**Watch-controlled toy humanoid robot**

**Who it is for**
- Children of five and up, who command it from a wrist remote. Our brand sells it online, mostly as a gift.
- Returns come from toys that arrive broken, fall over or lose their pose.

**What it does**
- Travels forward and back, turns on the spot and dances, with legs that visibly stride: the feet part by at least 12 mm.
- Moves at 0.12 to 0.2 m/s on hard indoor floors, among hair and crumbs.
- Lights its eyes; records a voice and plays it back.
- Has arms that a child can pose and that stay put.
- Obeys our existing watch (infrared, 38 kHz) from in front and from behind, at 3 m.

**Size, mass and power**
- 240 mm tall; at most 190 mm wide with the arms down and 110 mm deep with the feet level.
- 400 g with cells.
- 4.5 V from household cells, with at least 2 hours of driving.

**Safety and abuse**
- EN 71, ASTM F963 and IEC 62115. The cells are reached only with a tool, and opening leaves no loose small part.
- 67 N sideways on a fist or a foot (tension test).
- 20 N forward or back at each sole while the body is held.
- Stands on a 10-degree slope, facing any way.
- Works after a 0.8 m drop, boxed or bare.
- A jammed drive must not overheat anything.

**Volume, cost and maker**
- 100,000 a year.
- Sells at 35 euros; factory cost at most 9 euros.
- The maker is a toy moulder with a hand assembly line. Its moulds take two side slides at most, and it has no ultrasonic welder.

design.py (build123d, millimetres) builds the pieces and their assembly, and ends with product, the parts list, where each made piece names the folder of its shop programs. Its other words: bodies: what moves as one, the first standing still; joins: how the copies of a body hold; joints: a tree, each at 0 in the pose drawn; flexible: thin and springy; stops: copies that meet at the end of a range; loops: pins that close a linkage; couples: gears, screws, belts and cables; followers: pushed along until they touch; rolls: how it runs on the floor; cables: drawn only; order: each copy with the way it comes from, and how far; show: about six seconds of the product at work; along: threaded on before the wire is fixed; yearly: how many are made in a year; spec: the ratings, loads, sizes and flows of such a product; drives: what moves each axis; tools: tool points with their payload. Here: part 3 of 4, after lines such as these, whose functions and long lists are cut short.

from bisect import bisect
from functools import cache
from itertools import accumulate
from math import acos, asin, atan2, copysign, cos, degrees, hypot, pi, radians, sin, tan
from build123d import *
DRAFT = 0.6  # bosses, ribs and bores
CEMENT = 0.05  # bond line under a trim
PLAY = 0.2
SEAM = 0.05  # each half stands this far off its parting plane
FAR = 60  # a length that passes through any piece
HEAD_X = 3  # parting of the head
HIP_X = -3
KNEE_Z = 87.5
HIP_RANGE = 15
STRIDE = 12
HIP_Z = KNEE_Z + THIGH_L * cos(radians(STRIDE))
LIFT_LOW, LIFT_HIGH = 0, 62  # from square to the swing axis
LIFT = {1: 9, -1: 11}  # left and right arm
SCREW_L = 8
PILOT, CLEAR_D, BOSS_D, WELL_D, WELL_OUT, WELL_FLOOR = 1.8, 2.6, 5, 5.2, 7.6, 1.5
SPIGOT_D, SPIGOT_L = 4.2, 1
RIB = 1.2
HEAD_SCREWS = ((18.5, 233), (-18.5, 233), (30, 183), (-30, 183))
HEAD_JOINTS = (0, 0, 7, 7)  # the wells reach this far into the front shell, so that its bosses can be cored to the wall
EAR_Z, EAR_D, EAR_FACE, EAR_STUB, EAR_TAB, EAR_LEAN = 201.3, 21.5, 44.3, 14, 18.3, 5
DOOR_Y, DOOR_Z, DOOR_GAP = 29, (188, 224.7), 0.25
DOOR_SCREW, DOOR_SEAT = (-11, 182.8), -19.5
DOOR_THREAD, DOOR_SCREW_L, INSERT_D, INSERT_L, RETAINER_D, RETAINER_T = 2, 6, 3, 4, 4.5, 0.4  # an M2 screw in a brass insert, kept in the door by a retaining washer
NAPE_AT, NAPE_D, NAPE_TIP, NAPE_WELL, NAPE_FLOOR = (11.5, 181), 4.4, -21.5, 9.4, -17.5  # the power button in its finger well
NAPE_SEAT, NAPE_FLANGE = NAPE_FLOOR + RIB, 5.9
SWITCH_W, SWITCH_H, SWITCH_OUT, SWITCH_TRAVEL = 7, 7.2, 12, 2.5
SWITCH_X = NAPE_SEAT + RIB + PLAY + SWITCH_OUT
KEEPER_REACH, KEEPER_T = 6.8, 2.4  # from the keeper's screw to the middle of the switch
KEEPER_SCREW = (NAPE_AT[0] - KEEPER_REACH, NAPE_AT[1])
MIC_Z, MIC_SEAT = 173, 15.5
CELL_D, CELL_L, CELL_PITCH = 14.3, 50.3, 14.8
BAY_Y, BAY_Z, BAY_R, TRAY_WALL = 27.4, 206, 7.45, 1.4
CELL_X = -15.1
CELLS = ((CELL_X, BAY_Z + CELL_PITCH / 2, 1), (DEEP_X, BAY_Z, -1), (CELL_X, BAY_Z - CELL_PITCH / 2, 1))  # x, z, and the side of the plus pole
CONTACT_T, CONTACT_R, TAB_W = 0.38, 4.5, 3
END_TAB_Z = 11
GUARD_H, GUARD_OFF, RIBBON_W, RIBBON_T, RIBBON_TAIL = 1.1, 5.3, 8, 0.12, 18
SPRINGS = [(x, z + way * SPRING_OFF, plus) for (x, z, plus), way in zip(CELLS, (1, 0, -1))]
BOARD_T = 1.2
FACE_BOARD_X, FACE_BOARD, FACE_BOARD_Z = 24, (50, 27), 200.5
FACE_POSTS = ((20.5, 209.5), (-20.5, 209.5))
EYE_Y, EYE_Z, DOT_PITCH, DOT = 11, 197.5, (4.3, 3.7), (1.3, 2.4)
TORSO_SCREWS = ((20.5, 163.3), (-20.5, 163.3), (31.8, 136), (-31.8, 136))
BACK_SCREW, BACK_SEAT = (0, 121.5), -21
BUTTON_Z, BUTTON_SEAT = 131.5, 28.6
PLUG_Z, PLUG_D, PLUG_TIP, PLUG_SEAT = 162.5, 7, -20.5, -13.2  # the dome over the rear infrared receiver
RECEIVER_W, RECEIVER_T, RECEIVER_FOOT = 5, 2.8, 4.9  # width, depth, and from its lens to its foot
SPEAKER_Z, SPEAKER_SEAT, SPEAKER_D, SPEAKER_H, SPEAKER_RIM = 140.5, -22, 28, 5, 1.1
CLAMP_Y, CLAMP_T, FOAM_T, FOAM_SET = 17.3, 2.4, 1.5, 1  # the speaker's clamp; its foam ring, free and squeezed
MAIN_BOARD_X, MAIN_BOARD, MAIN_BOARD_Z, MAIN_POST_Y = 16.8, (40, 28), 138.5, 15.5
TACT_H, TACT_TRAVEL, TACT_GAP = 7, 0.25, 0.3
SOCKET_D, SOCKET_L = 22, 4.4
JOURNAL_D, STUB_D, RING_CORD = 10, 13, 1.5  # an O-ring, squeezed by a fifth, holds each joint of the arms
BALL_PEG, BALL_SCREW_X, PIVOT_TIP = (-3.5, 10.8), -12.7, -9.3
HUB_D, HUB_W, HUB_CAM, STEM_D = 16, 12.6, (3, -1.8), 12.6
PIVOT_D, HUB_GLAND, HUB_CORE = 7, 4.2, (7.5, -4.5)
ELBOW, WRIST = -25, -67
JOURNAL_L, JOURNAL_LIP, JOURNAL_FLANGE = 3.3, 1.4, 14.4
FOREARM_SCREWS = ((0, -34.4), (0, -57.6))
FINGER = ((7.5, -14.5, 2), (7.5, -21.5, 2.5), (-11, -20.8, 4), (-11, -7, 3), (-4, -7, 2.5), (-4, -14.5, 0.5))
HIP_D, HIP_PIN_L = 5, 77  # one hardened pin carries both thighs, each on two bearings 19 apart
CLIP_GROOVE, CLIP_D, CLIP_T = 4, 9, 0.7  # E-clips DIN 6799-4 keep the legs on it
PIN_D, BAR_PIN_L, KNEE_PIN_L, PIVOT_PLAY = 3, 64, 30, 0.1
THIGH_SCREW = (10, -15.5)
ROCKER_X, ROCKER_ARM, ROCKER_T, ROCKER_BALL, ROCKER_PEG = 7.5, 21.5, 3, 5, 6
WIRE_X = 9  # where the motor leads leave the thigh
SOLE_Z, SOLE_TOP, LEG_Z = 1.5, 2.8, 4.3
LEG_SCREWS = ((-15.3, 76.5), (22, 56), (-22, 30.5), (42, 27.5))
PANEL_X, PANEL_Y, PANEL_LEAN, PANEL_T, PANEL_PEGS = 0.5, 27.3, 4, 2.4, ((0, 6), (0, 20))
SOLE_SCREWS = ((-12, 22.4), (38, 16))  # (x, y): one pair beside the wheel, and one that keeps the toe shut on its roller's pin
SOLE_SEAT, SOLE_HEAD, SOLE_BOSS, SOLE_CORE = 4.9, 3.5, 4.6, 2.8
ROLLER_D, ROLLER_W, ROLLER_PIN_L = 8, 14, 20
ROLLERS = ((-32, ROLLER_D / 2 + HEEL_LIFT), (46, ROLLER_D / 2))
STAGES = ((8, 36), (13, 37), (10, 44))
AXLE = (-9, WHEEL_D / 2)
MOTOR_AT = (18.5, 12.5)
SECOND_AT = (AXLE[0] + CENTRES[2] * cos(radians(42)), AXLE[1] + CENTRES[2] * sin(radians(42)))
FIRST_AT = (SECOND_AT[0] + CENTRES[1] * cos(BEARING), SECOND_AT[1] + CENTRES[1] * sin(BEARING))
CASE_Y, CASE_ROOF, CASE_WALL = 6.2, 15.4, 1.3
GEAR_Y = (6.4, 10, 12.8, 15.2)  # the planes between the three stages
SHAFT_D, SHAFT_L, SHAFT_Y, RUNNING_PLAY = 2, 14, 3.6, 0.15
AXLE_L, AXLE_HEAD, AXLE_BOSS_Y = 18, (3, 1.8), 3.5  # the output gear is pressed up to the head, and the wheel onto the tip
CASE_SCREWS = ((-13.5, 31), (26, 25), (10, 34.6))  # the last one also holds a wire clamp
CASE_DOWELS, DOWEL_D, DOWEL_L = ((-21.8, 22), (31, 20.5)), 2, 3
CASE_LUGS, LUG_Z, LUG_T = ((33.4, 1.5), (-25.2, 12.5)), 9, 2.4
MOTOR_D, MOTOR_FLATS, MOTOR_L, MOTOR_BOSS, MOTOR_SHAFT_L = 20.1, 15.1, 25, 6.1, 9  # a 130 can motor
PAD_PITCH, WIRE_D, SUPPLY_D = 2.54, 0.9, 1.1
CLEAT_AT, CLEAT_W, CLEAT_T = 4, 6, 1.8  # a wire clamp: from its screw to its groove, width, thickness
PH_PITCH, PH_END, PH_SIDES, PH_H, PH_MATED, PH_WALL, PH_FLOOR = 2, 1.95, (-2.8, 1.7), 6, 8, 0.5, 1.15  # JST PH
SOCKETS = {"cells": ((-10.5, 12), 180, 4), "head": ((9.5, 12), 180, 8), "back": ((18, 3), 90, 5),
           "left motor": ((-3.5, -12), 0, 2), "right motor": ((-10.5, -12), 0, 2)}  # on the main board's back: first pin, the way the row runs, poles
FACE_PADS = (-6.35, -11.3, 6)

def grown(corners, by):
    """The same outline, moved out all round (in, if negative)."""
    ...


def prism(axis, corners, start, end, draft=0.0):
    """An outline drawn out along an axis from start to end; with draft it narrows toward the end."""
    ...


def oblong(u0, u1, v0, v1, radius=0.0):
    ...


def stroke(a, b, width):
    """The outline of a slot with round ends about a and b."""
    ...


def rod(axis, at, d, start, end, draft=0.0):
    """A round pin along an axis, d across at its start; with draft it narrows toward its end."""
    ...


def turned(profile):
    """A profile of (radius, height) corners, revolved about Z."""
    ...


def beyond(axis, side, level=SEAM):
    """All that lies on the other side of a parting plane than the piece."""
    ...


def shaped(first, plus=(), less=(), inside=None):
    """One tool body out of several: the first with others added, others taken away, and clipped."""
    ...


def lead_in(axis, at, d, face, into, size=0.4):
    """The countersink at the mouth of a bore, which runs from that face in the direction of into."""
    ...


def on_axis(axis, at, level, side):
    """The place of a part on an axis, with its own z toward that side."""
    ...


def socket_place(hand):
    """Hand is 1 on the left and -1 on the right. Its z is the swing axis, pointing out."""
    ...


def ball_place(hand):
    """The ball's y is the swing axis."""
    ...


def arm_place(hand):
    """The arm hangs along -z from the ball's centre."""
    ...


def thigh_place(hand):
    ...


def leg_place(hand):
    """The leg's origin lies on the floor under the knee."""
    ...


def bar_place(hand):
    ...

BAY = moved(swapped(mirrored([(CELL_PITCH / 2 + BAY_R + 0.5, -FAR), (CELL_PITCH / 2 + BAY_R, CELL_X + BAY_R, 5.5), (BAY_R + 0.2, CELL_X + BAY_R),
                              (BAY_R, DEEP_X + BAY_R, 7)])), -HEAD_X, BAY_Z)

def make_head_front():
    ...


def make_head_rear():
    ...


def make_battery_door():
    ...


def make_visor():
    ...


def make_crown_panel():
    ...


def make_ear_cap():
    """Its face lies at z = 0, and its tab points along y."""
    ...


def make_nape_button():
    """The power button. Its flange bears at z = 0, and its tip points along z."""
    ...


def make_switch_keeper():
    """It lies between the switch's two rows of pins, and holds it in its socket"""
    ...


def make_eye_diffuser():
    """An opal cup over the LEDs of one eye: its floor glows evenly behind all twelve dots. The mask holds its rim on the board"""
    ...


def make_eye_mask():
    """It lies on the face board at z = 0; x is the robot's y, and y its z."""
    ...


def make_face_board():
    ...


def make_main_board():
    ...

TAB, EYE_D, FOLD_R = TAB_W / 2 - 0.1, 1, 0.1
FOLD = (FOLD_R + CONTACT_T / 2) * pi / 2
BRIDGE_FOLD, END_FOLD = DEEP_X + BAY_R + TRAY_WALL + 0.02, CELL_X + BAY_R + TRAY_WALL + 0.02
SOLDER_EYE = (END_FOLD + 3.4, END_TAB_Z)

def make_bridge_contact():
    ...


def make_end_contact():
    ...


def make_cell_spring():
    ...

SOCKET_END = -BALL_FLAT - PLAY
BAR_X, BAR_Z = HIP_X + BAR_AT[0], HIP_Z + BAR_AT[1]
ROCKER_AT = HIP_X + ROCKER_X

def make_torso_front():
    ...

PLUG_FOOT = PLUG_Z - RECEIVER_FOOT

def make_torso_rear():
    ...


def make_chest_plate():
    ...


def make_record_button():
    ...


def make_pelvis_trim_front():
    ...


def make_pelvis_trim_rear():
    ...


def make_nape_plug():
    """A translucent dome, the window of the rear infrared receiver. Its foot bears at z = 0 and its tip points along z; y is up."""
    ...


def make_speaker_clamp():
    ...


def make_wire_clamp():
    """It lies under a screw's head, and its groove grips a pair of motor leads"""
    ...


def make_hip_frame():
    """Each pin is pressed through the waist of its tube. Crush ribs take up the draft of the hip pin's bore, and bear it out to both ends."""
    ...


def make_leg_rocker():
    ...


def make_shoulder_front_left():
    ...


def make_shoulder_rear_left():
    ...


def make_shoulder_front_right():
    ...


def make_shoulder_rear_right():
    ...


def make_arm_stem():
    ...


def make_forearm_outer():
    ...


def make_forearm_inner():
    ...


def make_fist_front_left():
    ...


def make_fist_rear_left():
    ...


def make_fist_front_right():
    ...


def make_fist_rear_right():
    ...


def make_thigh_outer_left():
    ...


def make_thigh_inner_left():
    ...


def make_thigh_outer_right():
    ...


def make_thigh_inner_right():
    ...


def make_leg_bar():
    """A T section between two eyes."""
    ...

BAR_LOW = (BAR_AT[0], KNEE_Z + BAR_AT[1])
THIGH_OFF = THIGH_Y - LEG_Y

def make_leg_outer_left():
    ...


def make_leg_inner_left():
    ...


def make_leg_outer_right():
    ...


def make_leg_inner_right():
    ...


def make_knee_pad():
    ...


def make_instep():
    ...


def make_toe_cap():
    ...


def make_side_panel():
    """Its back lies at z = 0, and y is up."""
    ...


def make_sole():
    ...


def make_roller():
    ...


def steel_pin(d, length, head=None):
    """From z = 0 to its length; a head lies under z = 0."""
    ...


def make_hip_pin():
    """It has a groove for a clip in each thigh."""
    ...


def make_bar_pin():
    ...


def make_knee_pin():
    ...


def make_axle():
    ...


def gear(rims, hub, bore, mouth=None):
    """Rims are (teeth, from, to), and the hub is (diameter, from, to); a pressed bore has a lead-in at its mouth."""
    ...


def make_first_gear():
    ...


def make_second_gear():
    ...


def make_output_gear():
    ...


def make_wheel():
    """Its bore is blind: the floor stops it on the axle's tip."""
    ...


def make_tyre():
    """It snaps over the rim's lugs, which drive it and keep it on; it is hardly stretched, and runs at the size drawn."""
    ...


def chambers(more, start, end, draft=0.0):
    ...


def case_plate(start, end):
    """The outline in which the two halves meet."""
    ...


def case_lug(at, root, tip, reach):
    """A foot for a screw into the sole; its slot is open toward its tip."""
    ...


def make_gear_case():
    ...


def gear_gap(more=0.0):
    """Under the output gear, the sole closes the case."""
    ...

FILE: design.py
def make_gear_cover():
    """Two dowels of the case place it before the shafts enter. It centres the motor by its boss, and is open over the axle's head, for the press's anvil."""
    top, shaft_end = CASE_ROOF + CASE_WALL, SHAFT_Y + SHAFT_L + 0.3
    bores = ((AXLE, AXLE_HEAD[0] + RUNNING_PLAY, 30), (SECOND_AT, SHAFT_D + 0.04, shaft_end), (FIRST_AT, SHAFT_D + 0.04, shaft_end))
    with BuildPart() as cover:
        add(case_plate(CASE_Y, CASE_Y + CASE_WALL))
        add(chambers(CASE_WALL, top, CASE_Y, -1))
        add([rod("Y", AXLE, AXLE_HEAD[0] + 2.8, CASE_ROOF, GEAR_Y[3] + AXLE_HEAD[1] + 0.3), *(rod("Y", at, 4.6, CASE_ROOF, shaft_end + 1) for at in (SECOND_AT, FIRST_AT))])
        add([rod("Y", at, BOSS_D, CASE_Y + 8.4, CASE_Y, -1) for at in CASE_SCREWS])
        add(case_lug(CASE_LUGS[1], CASE_Y, 1, 5.5))
        add([beyond("Z", 1, SOLE_TOP + 0.05), *chambers(0, CASE_ROOF, CASE_Y - 1, -1), gear_gap()], mode=Mode.SUBTRACT)
        for at, d, end in bores:
            add([rod("Y", at, d, 10, end), lead_in("Y", at, d, CASE_ROOF, 1)], mode=Mode.SUBTRACT)
        add([rod("Y", MOTOR_AT, MOTOR_BOSS + 0.05, CASE_Y - 1, CASE_Y + 1.9), lead_in("Y", MOTOR_AT, MOTOR_BOSS, CASE_Y, 1, 0.3)], mode=Mode.SUBTRACT)
        (x, z), front = CASE_DOWELS  # the rear dowel has a slot, which takes up the scatter of their distance
        add([rod("Y", front, DOWEL_D + 0.03, CASE_Y - 1, CASE_Y + DOWEL_L + 0.5), prism("Y", stroke((x - 0.15, z), (x + 0.15, z), DOWEL_D + 0.03), CASE_Y - 1, CASE_Y + DOWEL_L + 0.5)], mode=Mode.SUBTRACT)
        add([rod("Y", at, PILOT, CASE_Y, CASE_Y + 7.3, DRAFT) for at in CASE_SCREWS], mode=Mode.SUBTRACT)
    return cover.part


# Bought parts, to their catalogue sizes
def make_screw():
    with BuildPart() as screw:
        add(turned([(0, -SCREW_L), (0.25, -SCREW_L), (1.15, 1.84 - SCREW_L), (1.15, 0), (2.2, 0), (2.2, 1.1), (1.45, 1.9), (0, 1.9)]))
        with Locations((0, 0, 1.9)):
            Box(2.2, 0.5, 2, mode=Mode.SUBTRACT)
            Box(0.5, 2.2, 2, mode=Mode.SUBTRACT)
    return screw.part


def make_door_screw():
    r = DOOR_THREAD / 2
    with BuildPart() as screw:
        add(turned([(0, -DOOR_SCREW_L), (r - 0.25, -DOOR_SCREW_L), (r, 0.25 - DOOR_SCREW_L), (r, 0), (2 * r, 0), (2 * r, 0.7), (1.2, 1.6), (0, 1.6)]))
        with Locations((0, 0, 1.6)):
            Box(1.9, 0.45, 1.8, mode=Mode.SUBTRACT)
            Box(0.45, 1.9, 1.8, mode=Mode.SUBTRACT)
    return screw.part


def plain_ring(outside, bore, height):
    with BuildPart() as ring:
        with BuildSketch():
            Circle(outside / 2)
            Circle(bore / 2, mode=Mode.SUBTRACT)
        extrude(amount=height)
    return ring.part


def make_door_insert():
    return plain_ring(INSERT_D, DOOR_THREAD, -INSERT_L)


def make_retaining_washer():
    """Its teeth grip the screw's thread behind the door, so that the screw lifts the door and stays in it."""
    return plain_ring(RETAINER_D, DOOR_THREAD, RETAINER_T)


def make_hip_clip():
    """It opens toward x."""
    with BuildPart() as clip:
        with BuildSketch():
            Circle(CLIP_D / 2)
            Circle(CLIP_GROOVE / 2, mode=Mode.SUBTRACT)
            Rectangle(CLIP_D, 0.8 * CLIP_GROOVE, align=(Align.MIN, Align.CENTER), mode=Mode.SUBTRACT)
        extrude(amount=CLIP_T)
    return clip.part


def ph_outline(poles, inset=0.0):
    return grown(oblong(-PH_END, (poles - 1) * PH_PITCH + PH_END, *PH_SIDES), -inset)


def ph_key(poles, play=0.0):
    return oblong(0.5 + play, (poles - 1) * PH_PITCH - 0.5 - play, PH_SIDES[1] - 1, PH_SIDES[1])


def ph_socket(poles):
    """Its first pin lies at the origin; a slot in one wall keys the plug. The pins are left out"""
    with BuildPart() as header:
        add(prism("Z", ph_outline(poles), 0, PH_H))
        add([prism("Z", ph_outline(poles, PH_WALL), PH_FLOOR, PH_H), prism("Z", ph_key(poles), PH_FLOOR + 1, PH_H)], mode=Mode.SUBTRACT)
    return header.part


def ph_plug(poles):
    """It holds in its socket by friction."""
    with BuildPart() as housing:
        add([prism("Z", ph_outline(poles, PH_WALL - 0.02), PH_FLOOR, PH_MATED), prism("Z", ph_outline(poles, 0.05), PH_MATED - 1, PH_MATED), prism("Z", ph_key(poles, 0.1), PH_FLOOR + 1.3, PH_MATED - 0.5)])
        add([rod("Z", (k * PH_PITCH, 0), 1.3, PH_MATED - 3, PH_MATED) for k in range(poles)], mode=Mode.SUBTRACT)
    return housing.part


def make_supply_socket():
    return ph_socket(SOCKETS["cells"][2])


def make_supply_plug():
    return ph_plug(SOCKETS["cells"][2])


def make_head_socket():
    return ph_socket(SOCKETS["head"][2])


def make_head_plug():
    return ph_plug(SOCKETS["head"][2])


def make_back_socket():
    return ph_socket(SOCKETS["back"][2])


def make_back_plug():
    return ph_plug(SOCKETS["back"][2])


def make_motor_socket():
    return ph_socket(SOCKETS["left motor"][2])


def make_motor_plug():
    return ph_plug(SOCKETS["left motor"][2])


def make_rear_receiver():
    """Its lens points along z, and its three leads are bent back under it."""
    with BuildPart() as receiver:
        add(prism("Z", oblong(-RECEIVER_W / 2, RECEIVER_W / 2, -RECEIVER_FOOT, 2, 0.5), 0, -RECEIVER_T))
        add(turned([(0, -1), (1.9, -1), (1.9, 2, 1.8), (0, 2)]))
        with Locations(*((k * 2, -RECEIVER_FOOT - 0.2, -4) for k in (-1, 0, 1))):
            Box(0.5, 0.5, 6)
    return receiver.part


def make_cell():
    r = CELL_D / 2
    with BuildPart() as cell:
        add(turned([(0, 0), (r - 0.4, 0), (r, 0.5), (r, 48.6), (r - 0.4, 49.1), (2.55, 49.1), (2.55, CELL_L), (0, CELL_L)]))
    return cell.part


def make_cell_ribbon():
    """It is cemented to the tray's step and runs under the deep cell. Its loose tail is folded over the outer cells, and pulls all three out."""
    x, step, top = CELL_X - HEAD_X, CELL_X - HEAD_X + BAY_R + 1, BAY_Z + CELL_PITCH / 2 + BAY_R + 0.05
    fold = oblong(x - BAY_R, x + 30, 150, top, BAY_R)
    with BuildPart() as ribbon:
        add(prism("Y", grown(BAY, -0.02), -RIBBON_W / 2, RIBBON_W / 2))
        add(prism("Y", grown(BAY, -0.02 - RIBBON_T), -RIBBON_W, RIBBON_W), mode=Mode.SUBTRACT)
        add(prism("Y", [(step, 190), (20, 190), (20, 230), (x, 230), (x, BAY_Z), (step, BAY_Z)], -RIBBON_W, RIBBON_W), mode=Mode.INTERSECT)
        add(shaped(prism("Y", fold, -RIBBON_W / 2, RIBBON_W / 2), less=prism("Y", grown(fold, -RIBBON_T), -RIBBON_W, RIBBON_W),
                   inside=prism("Y", oblong(-FAR, x + 0.3, top - BAY_R - RIBBON_TAIL, 230), -RIBBON_W, RIBBON_W)))
    return ribbon.part


def o_ring(bore):
    with BuildPart() as ring:
        Torus((bore + RING_CORD) / 2, RING_CORD / 2)
    return ring.part


def make_friction_ring():
    return o_ring(JOURNAL_D)


def make_swing_ring():
    return o_ring(STUB_D)


def make_motor():
    with BuildPart() as motor:
        for less, top, length in ((0, 0, MOTOR_L - 5), (1, 5 - MOTOR_L, 5)):  # can and end cap
            with BuildSketch(Plane.XY.offset(top)):
                Circle((MOTOR_D - less) / 2)
                Rectangle(MOTOR_D + 1, MOTOR_FLATS - less, mode=Mode.INTERSECT)
            extrude(amount=-length)
        fillet(motor.faces().sort_by(Axis.Z)[-1].edges(), 0.9)
        add(rod("Z", (0, 0), MOTOR_BOSS, 1.6, -MOTOR_L - 1.5))
        add(rod("Z", (0, 0), SHAFT_D + 0.04, 2, -2.6), mode=Mode.SUBTRACT)
        with Locations((-6.6, 0, -MOTOR_L - 1.5), (6.6, 0, -MOTOR_L - 1.5)):
            Box(0.4, 2, 3)  # terminals
    return motor.part


def make_suppressor():
    """Its leads lie along x."""
    with BuildPart() as capacitor:
        add(Rot(0, 90, 0) * turned([(0, -7.5), (0.25, -7.5), (0.25, -1.9), (1.25, -1.9, 0.8), (1.25, 1.9, 0.8), (0.25, 1.9), (0.25, 7.5), (0, 7.5)]))
    return capacitor.part


def make_motor_shaft():
    with BuildPart() as shaft:
        add(rod("Z", (0, 0), SHAFT_D, -2.5, MOTOR_SHAFT_L))
        chamfer(shaft.edges().group_by(Axis.Z)[-1], 0.2)
    return shaft.part


def make_motor_pinion():
    return gear([(STAGES[0][0], GEAR_Y[3] - 4.5, GEAR_Y[3])], None, SHAFT_D - 0.04)


def make_speaker():
    """The rim's front lies at z = 0, the magnet toward -z."""
    r = SPEAKER_D / 2
    with BuildPart() as speaker:
        add(turned([(0, -1), (4.9, -1.8), (r - 2.8, -0.4), (r - 2, -0.4), (r - 2, 0), (r, 0), (r, -SPEAKER_RIM), (r - 2.3, -SPEAKER_RIM), (r - 2.6, -3.1), (6.75, -3.1), (6.75, -SPEAKER_H, 0.5), (0, -SPEAKER_H)]))
        with Locations((0, -8.9, -3.4)):
            Box(5.1, 3.6, 0.6)  # terminals
    return speaker.part


def make_speaker_foam():
    """Drawn at its free thickness."""
    with BuildPart() as foam:
        with BuildSketch():
            Circle(SPEAKER_D / 2)
            Circle(SPEAKER_D / 2 - 2, mode=Mode.SUBTRACT)
        extrude(amount=FOAM_T)
    return foam.part


def make_microphone():
    with BuildPart() as capsule:
        add(turned([(0, 0), (3, 0, 0.15), (3, 2.7, 0.25), (2.2, 2.7), (2.2, 2.9), (0, 2.9)]))
        with Locations((1.1, 0, -0.1), (-1.1, 0, -0.1)):
            Cylinder(0.65, 0.2)
    return capsule.part


def make_tact_switch():
    with BuildPart() as switch:
        add(prism("Z", oblong(-3, 3, -3, 3), 0, 3.5))
        with GridLocations(7.5, 4.5, 2, 2):
            Box(1.5, 0.7, 0.3, align=(Align.CENTER, Align.CENTER, Align.MIN))
        add([rod("Z", (0, 0), 3.7, 3, 4), rod("Z", (0, 0), 4.6, 3.1, 2.6 - TACT_TRAVEL)], mode=Mode.SUBTRACT)
    return switch.part


def make_tact_plunger():
    with BuildPart() as plunger:
        add([rod("Z", (0, 0), 3.5, 3, TACT_H), rod("Z", (0, 0), 4.4, 2.6, 3.1)])
    return plunger.part


def make_power_switch():
    with BuildPart() as switch:
        add(prism("Z", oblong(-SWITCH_W / 2, SWITCH_W / 2, -SWITCH_W / 2, SWITCH_W / 2), 0, SWITCH_H))
        add([prism("Z", oblong(-1.6, 1.6, -1.6, 1.6), 6, 8), prism("Z", oblong(-2.1, 2.1, -2.1, 2.1), 6.5, 5.5 - SWITCH_TRAVEL)], mode=Mode.SUBTRACT)
        with GridLocations(2.54, 5, 3, 2):
            Box(0.6, 0.3, 3.5, align=(Align.CENTER, Align.CENTER, Align.MAX))
    return switch.part


def make_power_switch_stem():
    with BuildPart() as stem:
        add([prism("Z", oblong(-2, 2, -2, 2), 5.5, 6.5), prism("Z", oblong(-1.5, 1.5, -1.5, 1.5), 6, SWITCH_OUT)])
    return stem.part


# Places
HANDS = {1: "left", -1: "right"}
HEAD_PLACE = Pos(HEAD_X, 0, 0)
ROCKER_TURN = degrees(asin(ROCKER_X * tan(radians(STRIDE)) / ROCKER_ARM))
SLOT_SLANT = ROCKER_ARM * (1 - cos(radians(ROCKER_TURN))) / (ROCKER_X / cos(radians(STRIDE)) - ROCKER_X)  # the rocker's ball draws in as it runs along its slot
HEAD_DOWN = SEAM + SPIGOT_L + WELL_FLOOR  # from a parting plane to a screw's head
MAIN_FACE = MAIN_BOARD_X + BOARD_T


def meshed(at, teeth, turn, other, other_teeth):
    """The turn of a gear that meshes with this one."""
    line = degrees(atan2(at[1] - other[1], other[0] - at[0]))
    return line + 180 - (0.5 - (line - turn) * teeth / 360) * 360 / other_teeth


SECOND_TURN = meshed(AXLE, STAGES[2][1], 0, SECOND_AT, STAGES[2][0])
FIRST_TURN = meshed(SECOND_AT, STAGES[1][1], SECOND_TURN, FIRST_AT, STAGES[1][0])
PINION_TURN = meshed(FIRST_AT, STAGES[0][1], FIRST_TURN, MOTOR_AT, STAGES[0][0])


def in_legs(*places):
    return [leg_place(hand) * place for hand in HANDS for place in places]


def across(at, y=0.0, turn=0.0):
    return on_axis("Y", at, y, 1) * Rot(0, 0, turn)


def contact_place(way):
    """On the bay's left end wall, and turned over on its right one."""
    return Pos(0, 0, BAY_Z) * Rot(90 * way, 0, 0) * Pos(0, 0, -BAY_Y)


def forearm_place(hand):
    return arm_place(hand) * Rot(0, 0, 90 - 90 * hand)


def wrist_place(hand):
    return arm_place(hand) * Pos(0, 0, WRIST)


def panel_place(way):
    return Pos(PANEL_X, way * (PANEL_Y + CEMENT), LEG_Z) * Rot(0, 0, 90 + 90 * way) * Rot(90 - PANEL_LEAN, 0, 0)


def plug_place(name):
    at, turn, _ = SOCKETS[name]
    return on_axis("X", (0, MAIN_BOARD_Z), MAIN_BOARD_X, 1) * Pos(*at) * Rot(0, 0, turn) * Rot(180, 0, 0)


def point(place, x=0.0, y=0.0, z=0.0):
    return [round(v, 4) for v in (place * Pos(x, y, z)).position]


def heading(place, x, y, z):
    return [round(v, 5) for v in (place * Pos(x, y, z)).position - place.position]


WIRE_CLAMPS = [*(on_axis("X", (hand * MAIN_POST_Y, BUTTON_Z), MAIN_BOARD_X, -1) * Rot(0, 0, -90) for hand in HANDS),
               *in_legs(on_axis("Y", CASE_SCREWS[2], CASE_Y - CASE_WALL, -1) * Rot(0, 0, 180))]
RING_Z = (JOURNAL_LIP + JOURNAL_L) / 2
RINGS = [place for hand in HANDS for place in (  # lift, twist and wrist
    ball_place(hand) * on_axis("X", (0, 0), -(HUB_GLAND + HUB_W / 2) / 2, 1),
    arm_place(hand) * Pos(0, 0, ELBOW - RING_Z), wrist_place(hand) * Pos(0, 0, RING_Z))]
SCREW_PLACES = {
    "head": [HEAD_PLACE * on_axis("X", at, joint - HEAD_DOWN, -1) for at, joint in zip(HEAD_SCREWS, HEAD_JOINTS)],
    "torso": [*(on_axis("X", at, -HEAD_DOWN, -1) for at in TORSO_SCREWS), on_axis("X", BACK_SCREW, BACK_SEAT - WELL_FLOOR, -1)],
    "mask": [on_axis("X", at, FACE_BOARD_X + BOARD_T + WELL_FLOOR, 1) for at in FACE_POSTS],
    "switch": [on_axis("X", KEEPER_SCREW, SWITCH_X + KEEPER_T, 1)],
    "board": [on_axis("X", (way * MAIN_POST_Y, BUTTON_Z), MAIN_BOARD_X - CLEAT_T, -1) for way in (1, -1)],
    "speaker": [on_axis("X", (way * CLAMP_Y, SPEAKER_Z), SPEAKER_SEAT + SPEAKER_RIM + FOAM_SET + CLAMP_T, 1) for way in (1, -1)]}
for hand, name in HANDS.items():
    SCREW_PLACES |= {
        f"{name} ball": [ball_place(hand) * on_axis("X", (0, 0), BALL_SCREW_X, -1)],
        f"{name} forearm": [forearm_place(hand) * on_axis("Y", at, -HEAD_DOWN, -1) for at in FOREARM_SCREWS],
        f"{name} thigh": [thigh_place(hand) * on_axis("Y", THIGH_SCREW, -hand * HEAD_DOWN, -hand)],
        f"{name} leg": [leg_place(hand) * on_axis("Y", at, -hand * HEAD_DOWN, -hand) for at in LEG_SCREWS],
        **{f"{name} {half} sole": [leg_place(hand) * on_axis("Z", (x, way * hand * y), SOLE_HEAD, -1) for x, y in SOLE_SCREWS] for half, way in (("outer", 1), ("inner", -1))},
        f"{name} case": [leg_place(hand) * on_axis("Y", at, CASE_Y - CASE_WALL - under, -1) for at, under in zip(CASE_SCREWS, (0, 0, CLEAT_T))],
        f"{name} lugs": [leg_place(hand) * on_axis("Z", at, LUG_Z + LUG_T, 1) for at in CASE_LUGS]}

if __name__ == "__main__":
    screw, wire_clamp, suppressor, cell, spring, ring, ear = make_screw(), make_wire_clamp(), make_suppressor(), make_cell(), make_cell_spring(), make_friction_ring(), make_ear_cap()
    bridge, end, stem, forearm_outer, forearm_inner = make_bridge_contact(), make_end_contact(), make_arm_stem(), make_forearm_outer(), make_forearm_inner()
    bar, hip_clip, knee_pin, knee_pad, instep, toe, panel, sole = make_leg_bar(), make_hip_clip(), make_knee_pin(), make_knee_pad(), make_instep(), make_toe_cap(), make_side_panel(), make_sole()
    case, cover, motor, shaft, pinion, axle = make_gear_case(), make_gear_cover(), make_motor(), make_motor_shaft(), make_motor_pinion(), make_axle()
    first, second, output, wheel, tyre, roller = make_first_gear(), make_second_gear(), make_output_gear(), make_wheel(), make_tyre(), make_roller()
    gear_shaft, roller_pin = steel_pin(SHAFT_D, SHAFT_L), steel_pin(SHAFT_D, ROLLER_PIN_L)
    swing_ring, diffuser, motor_socket, motor_plug = make_swing_ring(), make_eye_diffuser(), make_motor_socket(), make_motor_plug()
    assembly = Compound(children=[
        Pos() * make_torso_front(),  # Torso front-1
        Pos() * make_torso_rear(),  # Torso rear-1
        Pos() * make_chest_plate(),  # Chest plate-1
        Pos() * make_record_button(),  # Record button-1
        Pos() * make_pelvis_trim_front(),  # Pelvis trim front-1
        Pos() * make_pelvis_trim_rear(),  # Pelvis trim rear-1
        on_axis("X", (0, PLUG_Z), PLUG_SEAT, -1) * Rot(0, 0, 180) * make_nape_plug(),  # Nape plug-1
        on_axis("X", (0, PLUG_Z), PLUG_SEAT + RIB, -1) * Rot(0, 0, 180) * make_rear_receiver(),  # Rear receiver-1
        on_axis("X", (0, MAIN_BOARD_Z), MAIN_BOARD_X, 1) * make_main_board(),  # Main board-1
        on_axis("X", (0, BUTTON_Z), MAIN_FACE, 1) * make_tact_switch(),  # Tact switch-1
        on_axis("X", (0, BUTTON_Z), MAIN_FACE, 1) * make_tact_plunger(),  # Tact plunger-1
        plug_place("cells") * make_supply_socket(),  # Supply socket-1
        plug_place("cells") * make_supply_plug(),  # Supply plug-1
        plug_place("head") * make_head_socket(),  # Head socket-1
        plug_place("head") * make_head_plug(),  # Head plug-1
        plug_place("back") * make_back_socket(),  # Back socket-1
        plug_place("back") * make_back_plug(),  # Back plug-1
        *[plug_place(f"{side} motor") * motor_socket for side in HANDS.values()],  # Motor socket
        *[plug_place(f"{side} motor") * motor_plug for side in HANDS.values()],  # Motor plug
        on_axis("X", (0, SPEAKER_Z), SPEAKER_SEAT, -1) * make_speaker(),  # Speaker-1
        on_axis("X", (0, SPEAKER_Z), SPEAKER_SEAT + SPEAKER_RIM, 1) * make_speaker_foam(),  # Speaker foam-1
        on_axis("X", (0, SPEAKER_Z), SPEAKER_SEAT + SPEAKER_RIM + FOAM_SET, 1) * make_speaker_clamp(),  # Speaker clamp-1
        *[place * wire_clamp for place in WIRE_CLAMPS],  # Wire clamp
        Pos() * make_hip_frame(),  # Hip frame-1
        Pos(ROCKER_AT, 0, HIP_Z) * Rot(ROCKER_TURN, 0, 0) * make_leg_rocker(),  # Leg rocker-1
        HEAD_PLACE * make_head_front(),  # Head front-1
        HEAD_PLACE * make_head_rear(),  # Head rear-1
        HEAD_PLACE * make_visor(),  # Visor-1
        HEAD_PLACE * make_crown_panel(),  # Crown panel-1
        HEAD_PLACE * make_battery_door(),  # Battery door-1
        on_axis("X", DOOR_SCREW, DOOR_SEAT - WELL_FLOOR, -1) * make_door_screw(),  # Door screw-1
        on_axis("X", DOOR_SCREW, DOOR_SEAT + RETAINER_T + 0.1, -1) * make_retaining_washer(),  # Retaining washer-1
        on_axis("X", DOOR_SCREW, DOOR_SEAT + RETAINER_T + 0.1, -1) * make_door_insert(),  # Door insert-1
        *[Pos(HEAD_X, hand * EAR_FACE, EAR_Z) * Rot(0, EAR_LEAN, 0) * Rot(0, 0, 90 + 90 * hand) * Rot(90, 0, 0) * ear for hand in HANDS],  # Ear cap
        on_axis("X", NAPE_AT, NAPE_SEAT, -1) * make_nape_button(),  # Nape button-1
        on_axis("X", NAPE_AT, SWITCH_X, -1) * make_power_switch(),  # Power switch-1
        on_axis("X", NAPE_AT, SWITCH_X, -1) * make_power_switch_stem(),  # Power switch stem-1
        on_axis("X", KEEPER_SCREW, SWITCH_X, 1) * make_switch_keeper(),  # Switch keeper-1
        on_axis("X", (0, FACE_BOARD_Z), FACE_BOARD_X, 1) * make_face_board(),  # Face board-1
        on_axis("X", (0, 0), FACE_BOARD_X + BOARD_T, 1) * make_eye_mask(),  # Eye mask-1
        *[on_axis("X", (hand * EYE_Y, EYE_Z), FACE_BOARD_X + BOARD_T, 1) * diffuser for hand in HANDS],  # Eye diffuser
        on_axis("X", (0, MIC_Z), MIC_SEAT - 2.7, 1) * make_microphone(),  # Microphone-1
        *[contact_place(way) * bridge for way in (1, -1)],  # Bridge contact
        *[contact_place(way) * end for way in (1, -1)],  # End contact
        *[on_axis("Y", (x, z), -plus * (BAY_Y - CONTACT_T), plus) * spring for x, z, plus in SPRINGS],  # Cell spring
        *[on_axis("Y", (x, z), plus * (BAY_Y - CONTACT_T - CELL_L), plus) * cell for x, z, plus in CELLS],  # Cell
        HEAD_PLACE * make_cell_ribbon(),  # Cell ribbon-1

        ball_place(1) * make_shoulder_front_left(),  # Shoulder front left-1
        ball_place(1) * make_shoulder_rear_left(),  # Shoulder rear left-1
        ball_place(-1) * make_shoulder_front_right(),  # Shoulder front right-1
        ball_place(-1) * make_shoulder_rear_right(),  # Shoulder rear right-1
        *[socket_place(hand) * Pos(0, 0, SOCKET_END - SOCKET_L / 2) * swing_ring for hand in HANDS],  # Swing ring
        *[place * ring for place in RINGS],  # Friction ring
        *[forearm_place(hand) * stem for hand in HANDS],  # Arm stem
        *[forearm_place(hand) * forearm_outer for hand in HANDS],  # Forearm outer
        *[forearm_place(hand) * forearm_inner for hand in HANDS],  # Forearm inner
        wrist_place(1) * make_fist_front_left(),  # Fist front left-1
        wrist_place(1) * make_fist_rear_left(),  # Fist rear left-1
        wrist_place(-1) * make_fist_front_right(),  # Fist front right-1
        wrist_place(-1) * make_fist_rear_right(),  # Fist rear right-1
        thigh_place(1) * make_thigh_outer_left(),  # Thigh outer left-1
        thigh_place(1) * make_thigh_inner_left(),  # Thigh inner left-1
        thigh_place(-1) * make_thigh_outer_right(),  # Thigh outer right-1
        thigh_place(-1) * make_thigh_inner_right(),  # Thigh inner right-1
        *[bar_place(hand) * bar for hand in HANDS],  # Leg bar
        across((HIP_X, HIP_Z), -HIP_PIN_L / 2) * make_hip_pin(),  # Hip pin-1
        across((BAR_X, BAR_Z), -BAR_PIN_L / 2) * make_bar_pin(),  # Bar pin-1
        *[thigh_place(hand) * across((0, 0), -CLIP_T / 2, 90) * hip_clip for hand in HANDS],  # Hip clip
        leg_place(1) * make_leg_outer_left(),  # Leg outer left-1
        leg_place(1) * make_leg_inner_left(),  # Leg inner left-1
        leg_place(-1) * make_leg_outer_right(),  # Leg outer right-1
        leg_place(-1) * make_leg_inner_right(),  # Leg inner right-1
        *[leg_place(hand) * on_axis("Y", at, -hand * KNEE_PIN_L / 2, hand) * knee_pin for hand in HANDS for at in ((0, KNEE_Z), BAR_LOW)],  # Knee pin
        *[place * knee_pad for place in in_legs(Pos())],  # Knee pad
        *[place * instep for place in in_legs(Pos())],  # Instep
        *[place * toe for place in in_legs(Pos())],  # Toe cap
        *[place * panel for place in in_legs(panel_place(1), panel_place(-1))],  # Side panel
        *[place * sole for place in in_legs(Pos())],  # Sole
        *[place * roller for place in in_legs(*(across(at) for at in ROLLERS))],  # Roller
        *[place * roller_pin for place in in_legs(*(across(at, -ROLLER_PIN_L / 2) for at in ROLLERS))],  # Roller pin
        *[place * case for place in in_legs(Pos())],  # Gear case
        *[place * cover for place in in_legs(Pos())],  # Gear cover
        *[place * motor for place in in_legs(across(MOTOR_AT, CASE_Y))],  # Motor
        *[place * shaft for place in in_legs(across(MOTOR_AT, CASE_Y))],  # Motor shaft
        *[place * suppressor for place in in_legs(across(MOTOR_AT, CASE_Y - MOTOR_L - 3.23))],  # Suppressor
        *[place * pinion for place in in_legs(across(MOTOR_AT, 0, PINION_TURN))],  # Motor pinion
        *[place * first for place in in_legs(across(FIRST_AT, 0, FIRST_TURN))],  # First gear
        *[place * second for place in in_legs(across(SECOND_AT, 0, SECOND_TURN))],  # Second gear
        *[place * output for place in in_legs(across(AXLE))],  # Output gear
        *[place * gear_shaft for place in in_legs(across(FIRST_AT, SHAFT_Y), across(SECOND_AT, SHAFT_Y))],  # Gear shaft
        *[place * axle for place in in_legs(on_axis("Y", AXLE, GEAR_Y[3], -1))],  # Axle
        *[place * wheel for place in in_legs(across(AXLE))],  # Wheel
        *[place * tyre for place in in_legs(across(AXLE))],  # Tyre
        *[place * screw for places in SCREW_PLACES.values() for place in places],  # Screw
    ])


# The product
WHITE, ORANGE, GREY, BLACK, NATURAL = "#f4f3f1 plastic", "#ff6a10 plastic", "#45474f plastic", "#1b1b1e plastic", "#ece8dc plastic"
ACETAL, STEEL = "acetal (POM)", "cold-heading steel C10C"
MOTOR, TACT, LATCH = "small brushed DC motor 130, 6 V, 12500 rpm", "SMD tact switch 6 x 6, 7 high, 12 V 50 mA, 1.6 N", "PCB latching push switch 7 x 7, self-locking"
RATIO = STAGES[0][1] * STAGES[1][1] * STAGES[2][1] / (STAGES[0][0] * STAGES[1][0] * STAGES[2][0])
MOTOR_RPM, MOTOR_TORQUE, MOTOR_STALL, EFFICIENCY = 4500, 0.0006, 0.0025, 0.7  # speed on the chopped 3.3 V, stall on 4.5 V; N m
RUNNING_AMPS, STALL_AMPS, LIMIT_AMPS = 0.25, 0.9, 0.45  # the bridges chop at the limit
MOTOR_PEAK = MOTOR_TORQUE + (MOTOR_STALL - MOTOR_TORQUE) * (LIMIT_AMPS - RUNNING_AMPS) / (STALL_AMPS - RUNNING_AMPS)
FORWARD, BACK, UP, DOWN, LEFT, RIGHT = [1, 0, 0], [-1, 0, 0], [0, 0, 1], [0, 0, -1], [0, 1, 0], [0, -1, 0]


def made(names, material, finish, **more):
    return {name: {"folder": name.lower().replace(" ", "_"), "material": material, "finish": finish, **more} for name in names}


def handed(*names):
    return [f"{name} {side}" for name in names for side in HANDS.values()]


SCREWS = {name: [f"Screw-{k + 1}" for k in range(last - len(places), last)]
          for (name, places), last in zip(SCREW_PLACES.items(), accumulate(map(len, SCREW_PLACES.values())))}


def put(copies, way=None, travel=30):
    return {"put": [copies] if isinstance(copies, str) else copies} | ({"from": way, "travel": travel} if way else {})


def stretched(ring):
    return {"put": [ring], "in_place": "opened"}


def group(name, *steps):
    return {"group": name, "steps": list(steps)}


def hinge(name, on, moves, at, axis, span=None, **more):
    return {"name": name, "type": "hinge", "on": on, "moves": moves, "at": at, "axis": axis} | ({"range": span} if span else {}) | more


def wire(colour, *through, d=WIRE_D):
    """Stranded wire, 28 AWG, or 26 from the cells. Each point is its body, its place and the way the wire runs there."""
    return {"d": d, "finish": f"{colour} plastic", "through": [[body, [round(v, 2) for v in at], list(way)] for body, at, way in through]}


def plug_back(name, k):
    """Where a wire leaves its plug."""
    return point(plug_place(name), k * PH_PITCH, 0, PH_MATED)


def through_neck(x, y, plug, top=173):
    return [("torso", (x, y, top), DOWN), ("torso", (x, y, 161), DOWN), ("torso", plug, FORWARD)]


def to_back_plug(k):
    """A slack loop lets the back lie beside the body while it is plugged in."""
    _, y, z = plug_back("back", k)
    return [("torso", (-7 + 1.1 * k, 8, 131), LEFT), ("torso", (-3, y - 1.1 * k, z - 5), (0.2, 0, 1)), ("torso", plug_back("back", k), FORWARD)]


def ph_pair(name, socket):
    poles = SOCKETS[socket][2]
    return {f"{name} socket": {"bought": f"JST PH header B{poles}B-PH-K-S, {poles} poles, 2 A", "material": "pa66", "finish": "white plastic", "grams": round(0.03 + 0.045 * poles, 2)},
            f"{name} plug": {"bought": f"JST PH housing PHR-{poles} with crimp contacts, 2 A", "material": "pa66", "finish": "white plastic", "grams": round(0.02 + 0.04 * poles, 2)}}


PLUGGED = [(f"{name} socket-{n}", f"{name} plug-{n}") for name, n in (("Supply", 1), ("Head", 1), ("Back", 1), ("Motor", 1), ("Motor", 2))]


bodies = {"torso": [], "rocker": ["Leg rocker-1"], "record button": ["Record button-1"], "tact plunger": ["Tact plunger-1"], "nape button": ["Nape button-1"], "switch stem": ["Power switch stem-1"]}
joins = [["Chest plate-1", "Torso front-1", "glue"], ["Pelvis trim front-1", "Torso front-1", "glue"], ["Pelvis trim rear-1", "Torso rear-1", "glue"], ["Tact switch-1", "Main board-1", "solder"],
         ["Visor-1", "Head front-1", "glue"], ["Crown panel-1", "Head front-1", "glue"], ["Ear cap-1", "Head front-1", "glue"], ["Ear cap-2", "Head front-1", "glue"],
         ["Microphone-1", "Head front-1", "glue"], ["Door insert-1", "Head rear-1", "press"], ["Cell ribbon-1", "Head rear-1", "glue"], ["Speaker foam-1", "Speaker-1", "glue"],
         *([f"{name} contact-{n}", "Head rear-1", "stake"] for name in ("Bridge", "End") for n in (1, 2)),
         ["Cell spring-1", "Bridge contact-2", "solder"], ["Cell spring-2", "Bridge contact-1", "solder"], ["Cell spring-3", "End contact-2", "solder"],
         ["Nape plug-1", "Torso rear-1", "glue"], ["Rear receiver-1", "Nape plug-1", "glue"], ["Retaining washer-1", "Door screw-1", "press"],
         *([socket, "Main board-1", "solder"] for socket, _ in PLUGGED), *([plug, socket, "press"] for socket, plug in PLUGGED),
         ["Hip pin-1", "Hip frame-1", "press"], ["Bar pin-1", "Hip frame-1", "press"], *([f"Hip clip-{n}", "Hip pin-1", "snap"] for n in (1, 2))]
joints = [
    hinge("rocker", "torso", "rocker", [ROCKER_AT, 0, HIP_Z], FORWARD),
    {"name": "record", "type": "slide", "on": "torso", "moves": "record button", "at": [BUTTON_SEAT, 0, BUTTON_Z], "axis": BACK, "range": [0, TACT_GAP + TACT_TRAVEL]},
    {"name": "tact", "type": "slide", "on": "torso", "moves": "tact plunger", "at": [MAIN_FACE, 0, BUTTON_Z], "axis": BACK, "range": [0, TACT_TRAVEL]},
    {"name": "power", "type": "slide", "on": "torso", "moves": "nape button", "at": [NAPE_SEAT, *NAPE_AT], "axis": FORWARD, "range": [0, SWITCH_TRAVEL + PLAY]},
    {"name": "latch", "type": "slide", "on": "torso", "moves": "switch stem", "at": [SWITCH_X, *NAPE_AT], "axis": FORWARD, "range": [0, SWITCH_TRAVEL]}]
followers = [{"joint": "tact", "between": ["Tact plunger-1", "Record button-1"], "toward": -1}, {"joint": "latch", "between": ["Power switch stem-1", "Nape button-1"], "toward": -1}]
stops, loops, couples, drives, tools, wheels, limbs, motor_wires = [], [], [], [], [], [], [], []

for n, (hand, side) in enumerate(HANDS.items(), 1):
    ball_at, arm, thigh, leg, out, inward = ball_place(hand), arm_place(hand), thigh_place(hand), leg_place(hand), [0, hand, 0], [0, -hand, 0]
    pair = (2 * n - 1, 2 * n)
    shoulder_front, shoulder_rear, fist_front, fist_rear, thigh_outer, thigh_inner, leg_outer, leg_inner = (
        f"{name} {side}-1" for name in ("Shoulder front", "Shoulder rear", "Fist front", "Fist rear", "Thigh outer", "Thigh inner", "Leg outer", "Leg inner"))
    trims = [f"{name}-{n}" for name in ("Knee pad", "Instep", "Toe cap")]
    panels, knee_pins, gear_shafts, roller_pins = ([f"{name}-{k}" for k in pair] for name in ("Side panel", "Knee pin", "Gear shaft", "Roller pin"))
    swing_ring, lift_ring, twist_ring, wrist_ring = f"Swing ring-{n}", *(f"Friction ring-{3 * n - k}" for k in (2, 1, 0))
    bodies |= {
        f"{side} shoulder": [shoulder_front, shoulder_rear, swing_ring, lift_ring, *SCREWS[f"{side} ball"]], f"{side} stem": [f"Arm stem-{n}", twist_ring],
        f"{side} forearm": [f"Forearm outer-{n}", f"Forearm inner-{n}", *SCREWS[f"{side} forearm"]], f"{side} fist": [fist_front, fist_rear, wrist_ring],
        f"{side} thigh": [thigh_outer, thigh_inner, *SCREWS[f"{side} thigh"]], f"{side} bar": [f"Leg bar-{n}"],
        f"{side} leg": [leg_outer, leg_inner, *trims, *panels, *knee_pins, *gear_shafts, *roller_pins, *(f"{name}-{n}" for name in ("Sole", "Gear case", "Gear cover", "Motor", "Suppressor")),
                        f"Wire clamp-{n + 2}", *(copy for name in ("leg", "outer sole", "inner sole", "case", "lugs") for copy in SCREWS[f"{side} {name}"])],
        f"{side} wheel": [f"{name}-{n}" for name in ("Axle", "Output gear", "Wheel", "Tyre")], f"{side} second gear": [f"Second gear-{n}"], f"{side} first gear": [f"First gear-{n}"],
        f"{side} rotor": [f"Motor shaft-{n}", f"Motor pinion-{n}"], f"{side} heel roller": [f"Roller-{pair[0]}"], f"{side} toe roller": [f"Roller-{pair[1]}"]}
    joins += [[fist_front, fist_rear, "glue"], *([trim, leg_outer, "glue"] for trim in trims), [panels[hand < 0], leg_outer, "glue"], [panels[hand > 0], leg_inner, "glue"],
              *([pin, leg_outer, "press"] for pin in knee_pins), *([pin, f"Gear case-{n}", "press"] for pin in gear_shafts),
              [f"Motor pinion-{n}", f"Motor shaft-{n}", "press"], [f"Output gear-{n}", f"Axle-{n}", "press"],
              [f"Wheel-{n}", f"Axle-{n}", "press"], [f"Suppressor-{n}", f"Motor-{n}", "solder"],
              [f"Tyre-{n}", f"Wheel-{n}", "snap"]]
    hip_span = [-HIP_RANGE - hand * STRIDE, HIP_RANGE - hand * STRIDE]
    lift_span = [LIFT_LOW - LIFT[hand], LIFT_HIGH - LIFT[hand]]
    joints += [
        # Nothing locks the swing; the arm only has to be lifted to pass the head
        hinge(f"{side} swing", "torso", f"{side} shoulder", point(ball_at), heading(ball_at, 0, -1, 0), holds_by=[swing_ring, "Torso rear-1"], after={f"{side} lift": 30}),
        hinge(f"{side} lift", f"{side} shoulder", f"{side} stem", point(arm), heading(arm, hand, 0, 0), lift_span, holds_by=[lift_ring, f"Arm stem-{n}"]),
        hinge(f"{side} twist", f"{side} stem", f"{side} forearm", point(arm, z=ELBOW), heading(arm, 0, 0, hand), holds_by=[twist_ring, f"Forearm inner-{n}"]),
        hinge(f"{side} wrist", f"{side} forearm", f"{side} fist", point(arm, z=WRIST), heading(arm, 0, 0, hand), holds_by=[wrist_ring, f"Forearm inner-{n}"]),
        hinge(f"{side} hip", "torso", f"{side} thigh", point(thigh), RIGHT, hip_span, holds_by="load"),  # it swings freely, and follows its foot's drive
        hinge(f"{side} knee", f"{side} thigh", f"{side} leg", point(leg, z=KNEE_Z), LEFT),
        hinge(f"{side} bar", "torso", f"{side} bar", point(bar_place(hand)), RIGHT),
        *(hinge(f"{side} {name}", f"{side} leg", f"{side} {name}", point(leg, at[0], 0, at[1]), LEFT) for name, at in (
            ("wheel", AXLE), ("second gear", SECOND_AT), ("first gear", FIRST_AT), ("rotor", MOTOR_AT), ("heel roller", ROLLERS[0]), ("toe roller", ROLLERS[1])))]
    stops += [{"joint": f"{side} lift", "at": at, "between": [f"Arm stem-{n}", shoulder_front]} for at in lift_span]
    stops.append({"joint": f"{side} hip", "at": hip_span[0], "between": [thigh_inner, "Hip frame-1"]})
    loops += [{"between": [f"{side} bar", f"{side} leg"], "at": point(leg, BAR_LOW[0], hand * THIGH_OFF, BAR_LOW[1]), "axis": LEFT},
              # The rocker's end is a ball, which also slides across its slot
              {"between": [f"{side} thigh", "rocker"], "type": "slot", "at": point(Pos(ROCKER_AT, 0, HIP_Z) * Rot(ROCKER_TURN, 0, 0), y=hand * ROCKER_ARM), "axis": LEFT, "along": heading(thigh, 1, -hand * SLOT_SLANT, 0)}]
    train = (("wheel", "Output gear"), ("second gear", "Second gear"), ("first gear", "First gear"), ("rotor", "Motor pinion"))
    couples += [{"follows": f"{side} {fast}", "drive": f"{side} {slow}", "ratio": -large / small, "between": [f"{fast_copy}-{n}", f"{slow_copy}-{n}"]}
                for (slow, slow_copy), (fast, fast_copy), (small, large) in zip(train, train[1:], STAGES[::-1])]
    drives.append({"joint": f"{side} wheel", "by": [f"Motor-{n}", f"Motor shaft-{n}"], "rated": round(MOTOR_TORQUE * RATIO * EFFICIENCY, 3),
                   "peak": round(MOTOR_PEAK * RATIO * EFFICIENCY, 3), "speed": round(6 * MOTOR_RPM / RATIO), "brake": False})
    tools.append({"on": fist_front, "at": point(wrist_place(hand), z=FINGER[1][1]), "payload_kg": 0})  # the fists are closed, and carry nothing
    wheels += [[f"{side} wheel", f"Tyre-{n}"], [f"{side} toe roller", f"Roller-{pair[1]}"]]
    limbs += [
        group(f"{side} motor", put([f"Motor-{n}", f"Motor shaft-{n}"]), put(f"Motor pinion-{n}", LEFT, 10)),
        group(f"{side} axle", put(f"Axle-{n}"), put(f"Output gear-{n}", RIGHT, 20)),
        group(f"{side} wheel", put(f"Wheel-{n}"), put(f"Tyre-{n}", RIGHT, 10)),
        group(f"{side} drive", put(f"Gear case-{n}"), put(f"@{side} motor", LEFT, 35), put(gear_shafts, LEFT, 10), put(f"@{side} axle", LEFT, 25), put(f"Second gear-{n}", LEFT, 15),
              put(f"First gear-{n}", LEFT, 15), put(f"Gear cover-{n}", LEFT, 15), put(f"Suppressor-{n}", RIGHT, 10), put(f"Wire clamp-{n + 2}", RIGHT, 10),
              put(SCREWS[f"{side} case"], RIGHT), put(f"@{side} wheel", RIGHT)),
        *(group(f"roller {k}", put(f"Roller-{k}"), put(f"Roller pin-{k}", LEFT, 20)) for k in pair),
        group(f"{side} foot", put(f"Sole-{n}"), *(put(f"@roller {k}", UP, 15) for k in pair), put(f"@{side} drive", UP, 20), put(SCREWS[f"{side} lugs"], UP)),
        # The foot comes first, and its leads are laid into the open halves of shin and thigh
        group(f"{side} leg", put(leg_outer), put(knee_pins, inward, 20), put(f"@{side} foot", DOWN, 40), put(SCREWS[f"{side} outer sole"], DOWN, 15), put(thigh_outer, inward, 35),
              put(f"Leg bar-{n}", inward, 25), put(thigh_inner, inward, 25), put(SCREWS[f"{side} thigh"], inward, 20), put(leg_inner, inward, 40), put(SCREWS[f"{side} leg"], inward),
              put(SCREWS[f"{side} inner sole"], DOWN, 15), put([trims[0], trims[2]], FORWARD, 20), {"put": [trims[1]], "path": [[0, 0, 2], [30, 0, 5]]},
              put(panels[0], LEFT, 10), put(panels[1], RIGHT, 10)),
        group(f"{side} fist", put(fist_rear), put(fist_front, heading(arm, 1, 0, 0), 10), stretched(wrist_ring)),
        group(f"{side} stem", put(f"Arm stem-{n}"), stretched(twist_ring)),
        group(f"{side} shoulder", put(shoulder_rear), put(lift_ring, heading(arm, 1, 0, 0), 10)),
        group(f"{side} arm", put(f"Forearm outer-{n}"), put(f"@{side} stem", heading(arm, 0, -hand, 0), 20), put(f"@{side} fist", heading(arm, 0, -hand, 0)),
              put(f"Forearm inner-{n}", heading(arm, 0, -hand, 0)), put(SCREWS[f"{side} forearm"], heading(arm, 0, -hand, 0), 20), put(shoulder_front, heading(arm, 1, 0, 0), 35),
              put(f"@{side} shoulder", heading(arm, -1, 0, 0), 25), put(SCREWS[f"{side} ball"], heading(arm, -1, 0, 0), 15), stretched(swing_ring))]
    for k, colour in enumerate(("red", "black")):
        apart, terminal = k - 0.5, MOTOR_AT[0] + (2 * k - 1) * 6.6
        motor_wires.append(wire(
            colour, ("torso", plug_back(f"{side} motor", k), BACK), ("torso", (4.3, 2 * hand - 4.5 + 1.2 * apart, 131), (0, 0.2, 1)),
            ("torso", (10.5, hand * 4.5, BUTTON_Z + CLEAT_AT + apart), (1, 0.2 + 0.2 * hand, 0)),
            *(("torso", (MAIN_BOARD_X - WIRE_D / 2, hand * (MAIN_POST_Y + way * CLEAT_W / 2), BUTTON_Z + CLEAT_AT + apart), out) for way in (-1, 1)),
            ("torso", (6, hand * (26 + apart), 133 + apart), (-0.9, 0.1 * hand, -0.6)),
            *((f"{side} thigh", point(thigh, x, hand * (y + apart), z), heading(thigh, *way)) for x, y, z, way in (
                (3.8, -1.7, 8, (0.1, 0, -1)), (5.6, -1.4, 0, DOWN), (4.3, 0, -15, DOWN), (WIRE_X, 0, -32, DOWN))),
            *((f"{side} leg", point(leg, *at), way) for at, way in (
                ((11, hand * (THIGH_OFF + apart), 70), DOWN),
                *(((CASE_SCREWS[2][0] - CLEAT_AT + apart, CASE_Y - CASE_WALL - WIRE_D / 2, CASE_SCREWS[2][1] + way * CLEAT_W / 2), DOWN) for way in (1, -1)),
                ((MOTOR_AT[0] - 11.5 + 2 * apart, -1, 27), (0.2, -1, 0)), ((terminal - 2, -14, 26.5), (0.3, -1, -0.1)),
                ((terminal, CASE_Y - MOTOR_L - 2.3, 21), DOWN), ((terminal, CASE_Y - MOTOR_L - 2.6, MOTOR_AT[1] + 1), DOWN)))))


def minus_first(n):
    """A cell is set slantwise against its spring, and its plus end is then pressed home."""
    x, z, plus = CELLS[n - 1]
    return {"put": [f"Cell-{n}"], "turn": {"at": [x + CELL_D / 2, plus * (BAY_Y - CONTACT_T - CELL_L), z], "axis": UP, "angle": 8 * plus}, "path": [[-35, 0, 0]]}


TOP_EDGE = [HEAD_X - 26, 0, DOOR_Z[1]]
order = [
    *limbs,
    group("hips", put("Hip frame-1"), put(["Hip pin-1", "Bar pin-1"], LEFT, 65), put("Leg rocker-1", FORWARD, 15), put("@left leg", LEFT, 25), put("@right leg", RIGHT, 25),
          *(put(f"Hip clip-{n}", heading(thigh_place(hand), 0, 0, 1), 15) for n, hand in enumerate(HANDS, 1))),
    *(group(f"contact {n}", put(contact), put(f"Cell spring-{n}", [0, plus, 0], 5)) for n, (contact, (_, _, plus)) in enumerate(zip(("Bridge contact-2", "Bridge contact-1", "End contact-2"), CELLS), 1)),
    group("face", put("Head front-1"), put("Visor-1", FORWARD), put("Microphone-1", BACK, 20)),
    group("head", put("Head rear-1"), *(put(f"@contact {n}", BACK, 40) for n in (1, 2, 3)), put("End contact-1", BACK), put("Cell ribbon-1", BACK, 40), put("Door insert-1", BACK, 15),
          put("Nape button-1", FORWARD), put(["Power switch-1", "Power switch stem-1"], FORWARD, 20), put("Switch keeper-1", FORWARD, 10), put(SCREWS["switch"], FORWARD, 20),
          put("Face board-1", FORWARD, 10), put(["Eye diffuser-1", "Eye diffuser-2"], FORWARD, 10), put("Eye mask-1", FORWARD, 15), put(SCREWS["mask"], FORWARD, 20),
          put("@face", FORWARD, 50), put(SCREWS["head"], BACK, 35), put("Crown panel-1", UP, 10),
          put("Ear cap-1", LEFT, 10), put("Ear cap-2", RIGHT, 10)),
    group("board", put("Main board-1"), put(["Tact switch-1", "Tact plunger-1"], FORWARD, 10), put([socket for socket, _ in PLUGGED], BACK, 10)),
    group("back", put("Torso rear-1"), put("Pelvis trim rear-1", BACK), put("Speaker-1", FORWARD), put("Speaker foam-1", FORWARD), put("Speaker clamp-1", FORWARD),
          put(SCREWS["speaker"], FORWARD), put("Nape plug-1", FORWARD, 20), put("Rear receiver-1", FORWARD, 15)),
    # The front shell lies on its face. Legs, head and back come with their leads, and are plugged into the board; nothing lies loose in the back
    put("Torso front-1"), put(["Chest plate-1", "Pelvis trim front-1"], FORWARD), put("Record button-1", BACK, 40), put("@board", BACK), put("@hips", BACK, 100),
    put(["Motor plug-1", "Motor plug-2"], BACK, 10), put(["Wire clamp-1", "Wire clamp-2"], BACK), put(SCREWS["board"], BACK), put("@head", BACK, 60), put(["Supply plug-1", "Head plug-1"], BACK, 10),
    put("@left arm", BACK, 100), put("@right arm", BACK, 100), put("Back plug-1", BACK, 10), put("@back", BACK, 50), put(SCREWS["torso"], BACK, 40),
    *(minus_first(n) for n in (2, 1, 3)), put("Retaining washer-1", BACK, 15),
    {"put": ["Battery door-1"], "turn": {"at": TOP_EDGE, "axis": LEFT, "angle": 10}, "path": [[-3, 0, -2.2], [-30, 0, -2.2]]}, put("Door screw-1", BACK, 15)]

# Supply: three AA cells in series, 4.5 V, 2 A at most, through a resettable fuse to a MOSFET that the nape switch turns on: that is the stop, and it cuts both drives.
# Cells and switch share the supply plug. A reversed cell doesn't reach its contact; were the supply reversed all the same, a diode across it would trip the fuse.
# Rail VCC, 4.5 V: the DRV8847 on the main board (1 A a bridge) feeds each foot motor (0.25 A running) by a plug and two wires through hip and knee, which are
# clamped at both ends; a capacitor lies across each motor. Sense resistors limit each bridge to 0.45 A, so that a held wheel puts 1 W into its motor.
# The controller measures VCC and chops the motors' supply to a steady 3.3 V.
# It ramps each start and stop over a quarter of a second, and drives for five seconds at most on one command.
# Rail +3V3, 0.1 A: the voice controller, its sound memory, the microphone and both infrared receivers. The speaker has an amplifier on VCC.
# The head plug takes the microphone's two wires and the face board's six (+3V3, ground, three colours, infrared) through the neck.
# The back plug takes the speaker's two wires and the rear receiver's three. There are no brakes and no encoders.
cables = [
    *motor_wires,
    *(wire(colour, ("torso", (END_FOLD + FOLD_R + CONTACT_T, way * (BAY_Y + FOLD_R + SOLDER_EYE[0] - END_FOLD - FOLD), BAY_Z + way * END_TAB_Z), FORWARD), *detour,
           *through_neck(2 + 1.2 * k, -6.2, plug_back("cells", 3 - k)), d=SUPPLY_D)
      for k, (colour, way, detour) in enumerate((("red", 1, [("torso", (5, 12, 219), (0.4, -0.9, 0)), ("torso", (12, -3, 202), DOWN)]), ("black", -1, [("torso", (2, -15, 189), (0.1, 0.8, -0.6))])))),
    *(wire("blue", ("torso", (SWITCH_X + 3.5, NAPE_AT[0] + 2.54 * k, NAPE_AT[1] + 2.5), FORWARD), ("torso", (6 + k, 3, 183 + k), RIGHT), *through_neck(2 + 1.2 * k, -4.9, plug_back("cells", k)))
      for k in range(2)),
    *(wire(colour, ("torso", (FACE_BOARD_X, FACE_PADS[0] + k * PAD_PITCH, FACE_BOARD_Z + FACE_PADS[1]), BACK), *through_neck(3.6, 1.4 * k - 3.4, plug_back("head", 7 - k)))
      for k, colour in enumerate(("black", "orange", "blue", "green", "red", "yellow"))),
    *(wire(colour, ("torso", (MIC_SEAT - 2.9, 1.1 - 2.2 * k, MIC_Z), BACK), *through_neck(5.4, 6.2 - 1.2 * k, plug_back("head", k), 169)) for k, colour in enumerate(("white", "black"))),
    *(wire("yellow", ("torso", (SPEAKER_SEAT + 3.7, 1.35 - 2.7 * k, SPEAKER_Z + 8.9), FORWARD), ("torso", (-11 + 1.1 * k, -1.1 * k, 141), DOWN), *to_back_plug(k)) for k in range(2)),
    *(wire(colour, ("torso", (PLUG_SEAT + RIB + 7, 2 - 2 * k, PLUG_FOOT - 0.2), FORWARD), ("torso", (-1, 1 - 1.1 * k, 152), DOWN), ("torso", (-4, -1.1 * k, 140), DOWN), *to_back_plug(pole))
      for k, (colour, pole) in enumerate((("green", 4), ("black", 2), ("orange", 3))))]  # the receiver's OUT, GND and VS, from left to right as seen on its lens

product = {
    "name": "Watch-controlled toy robot",
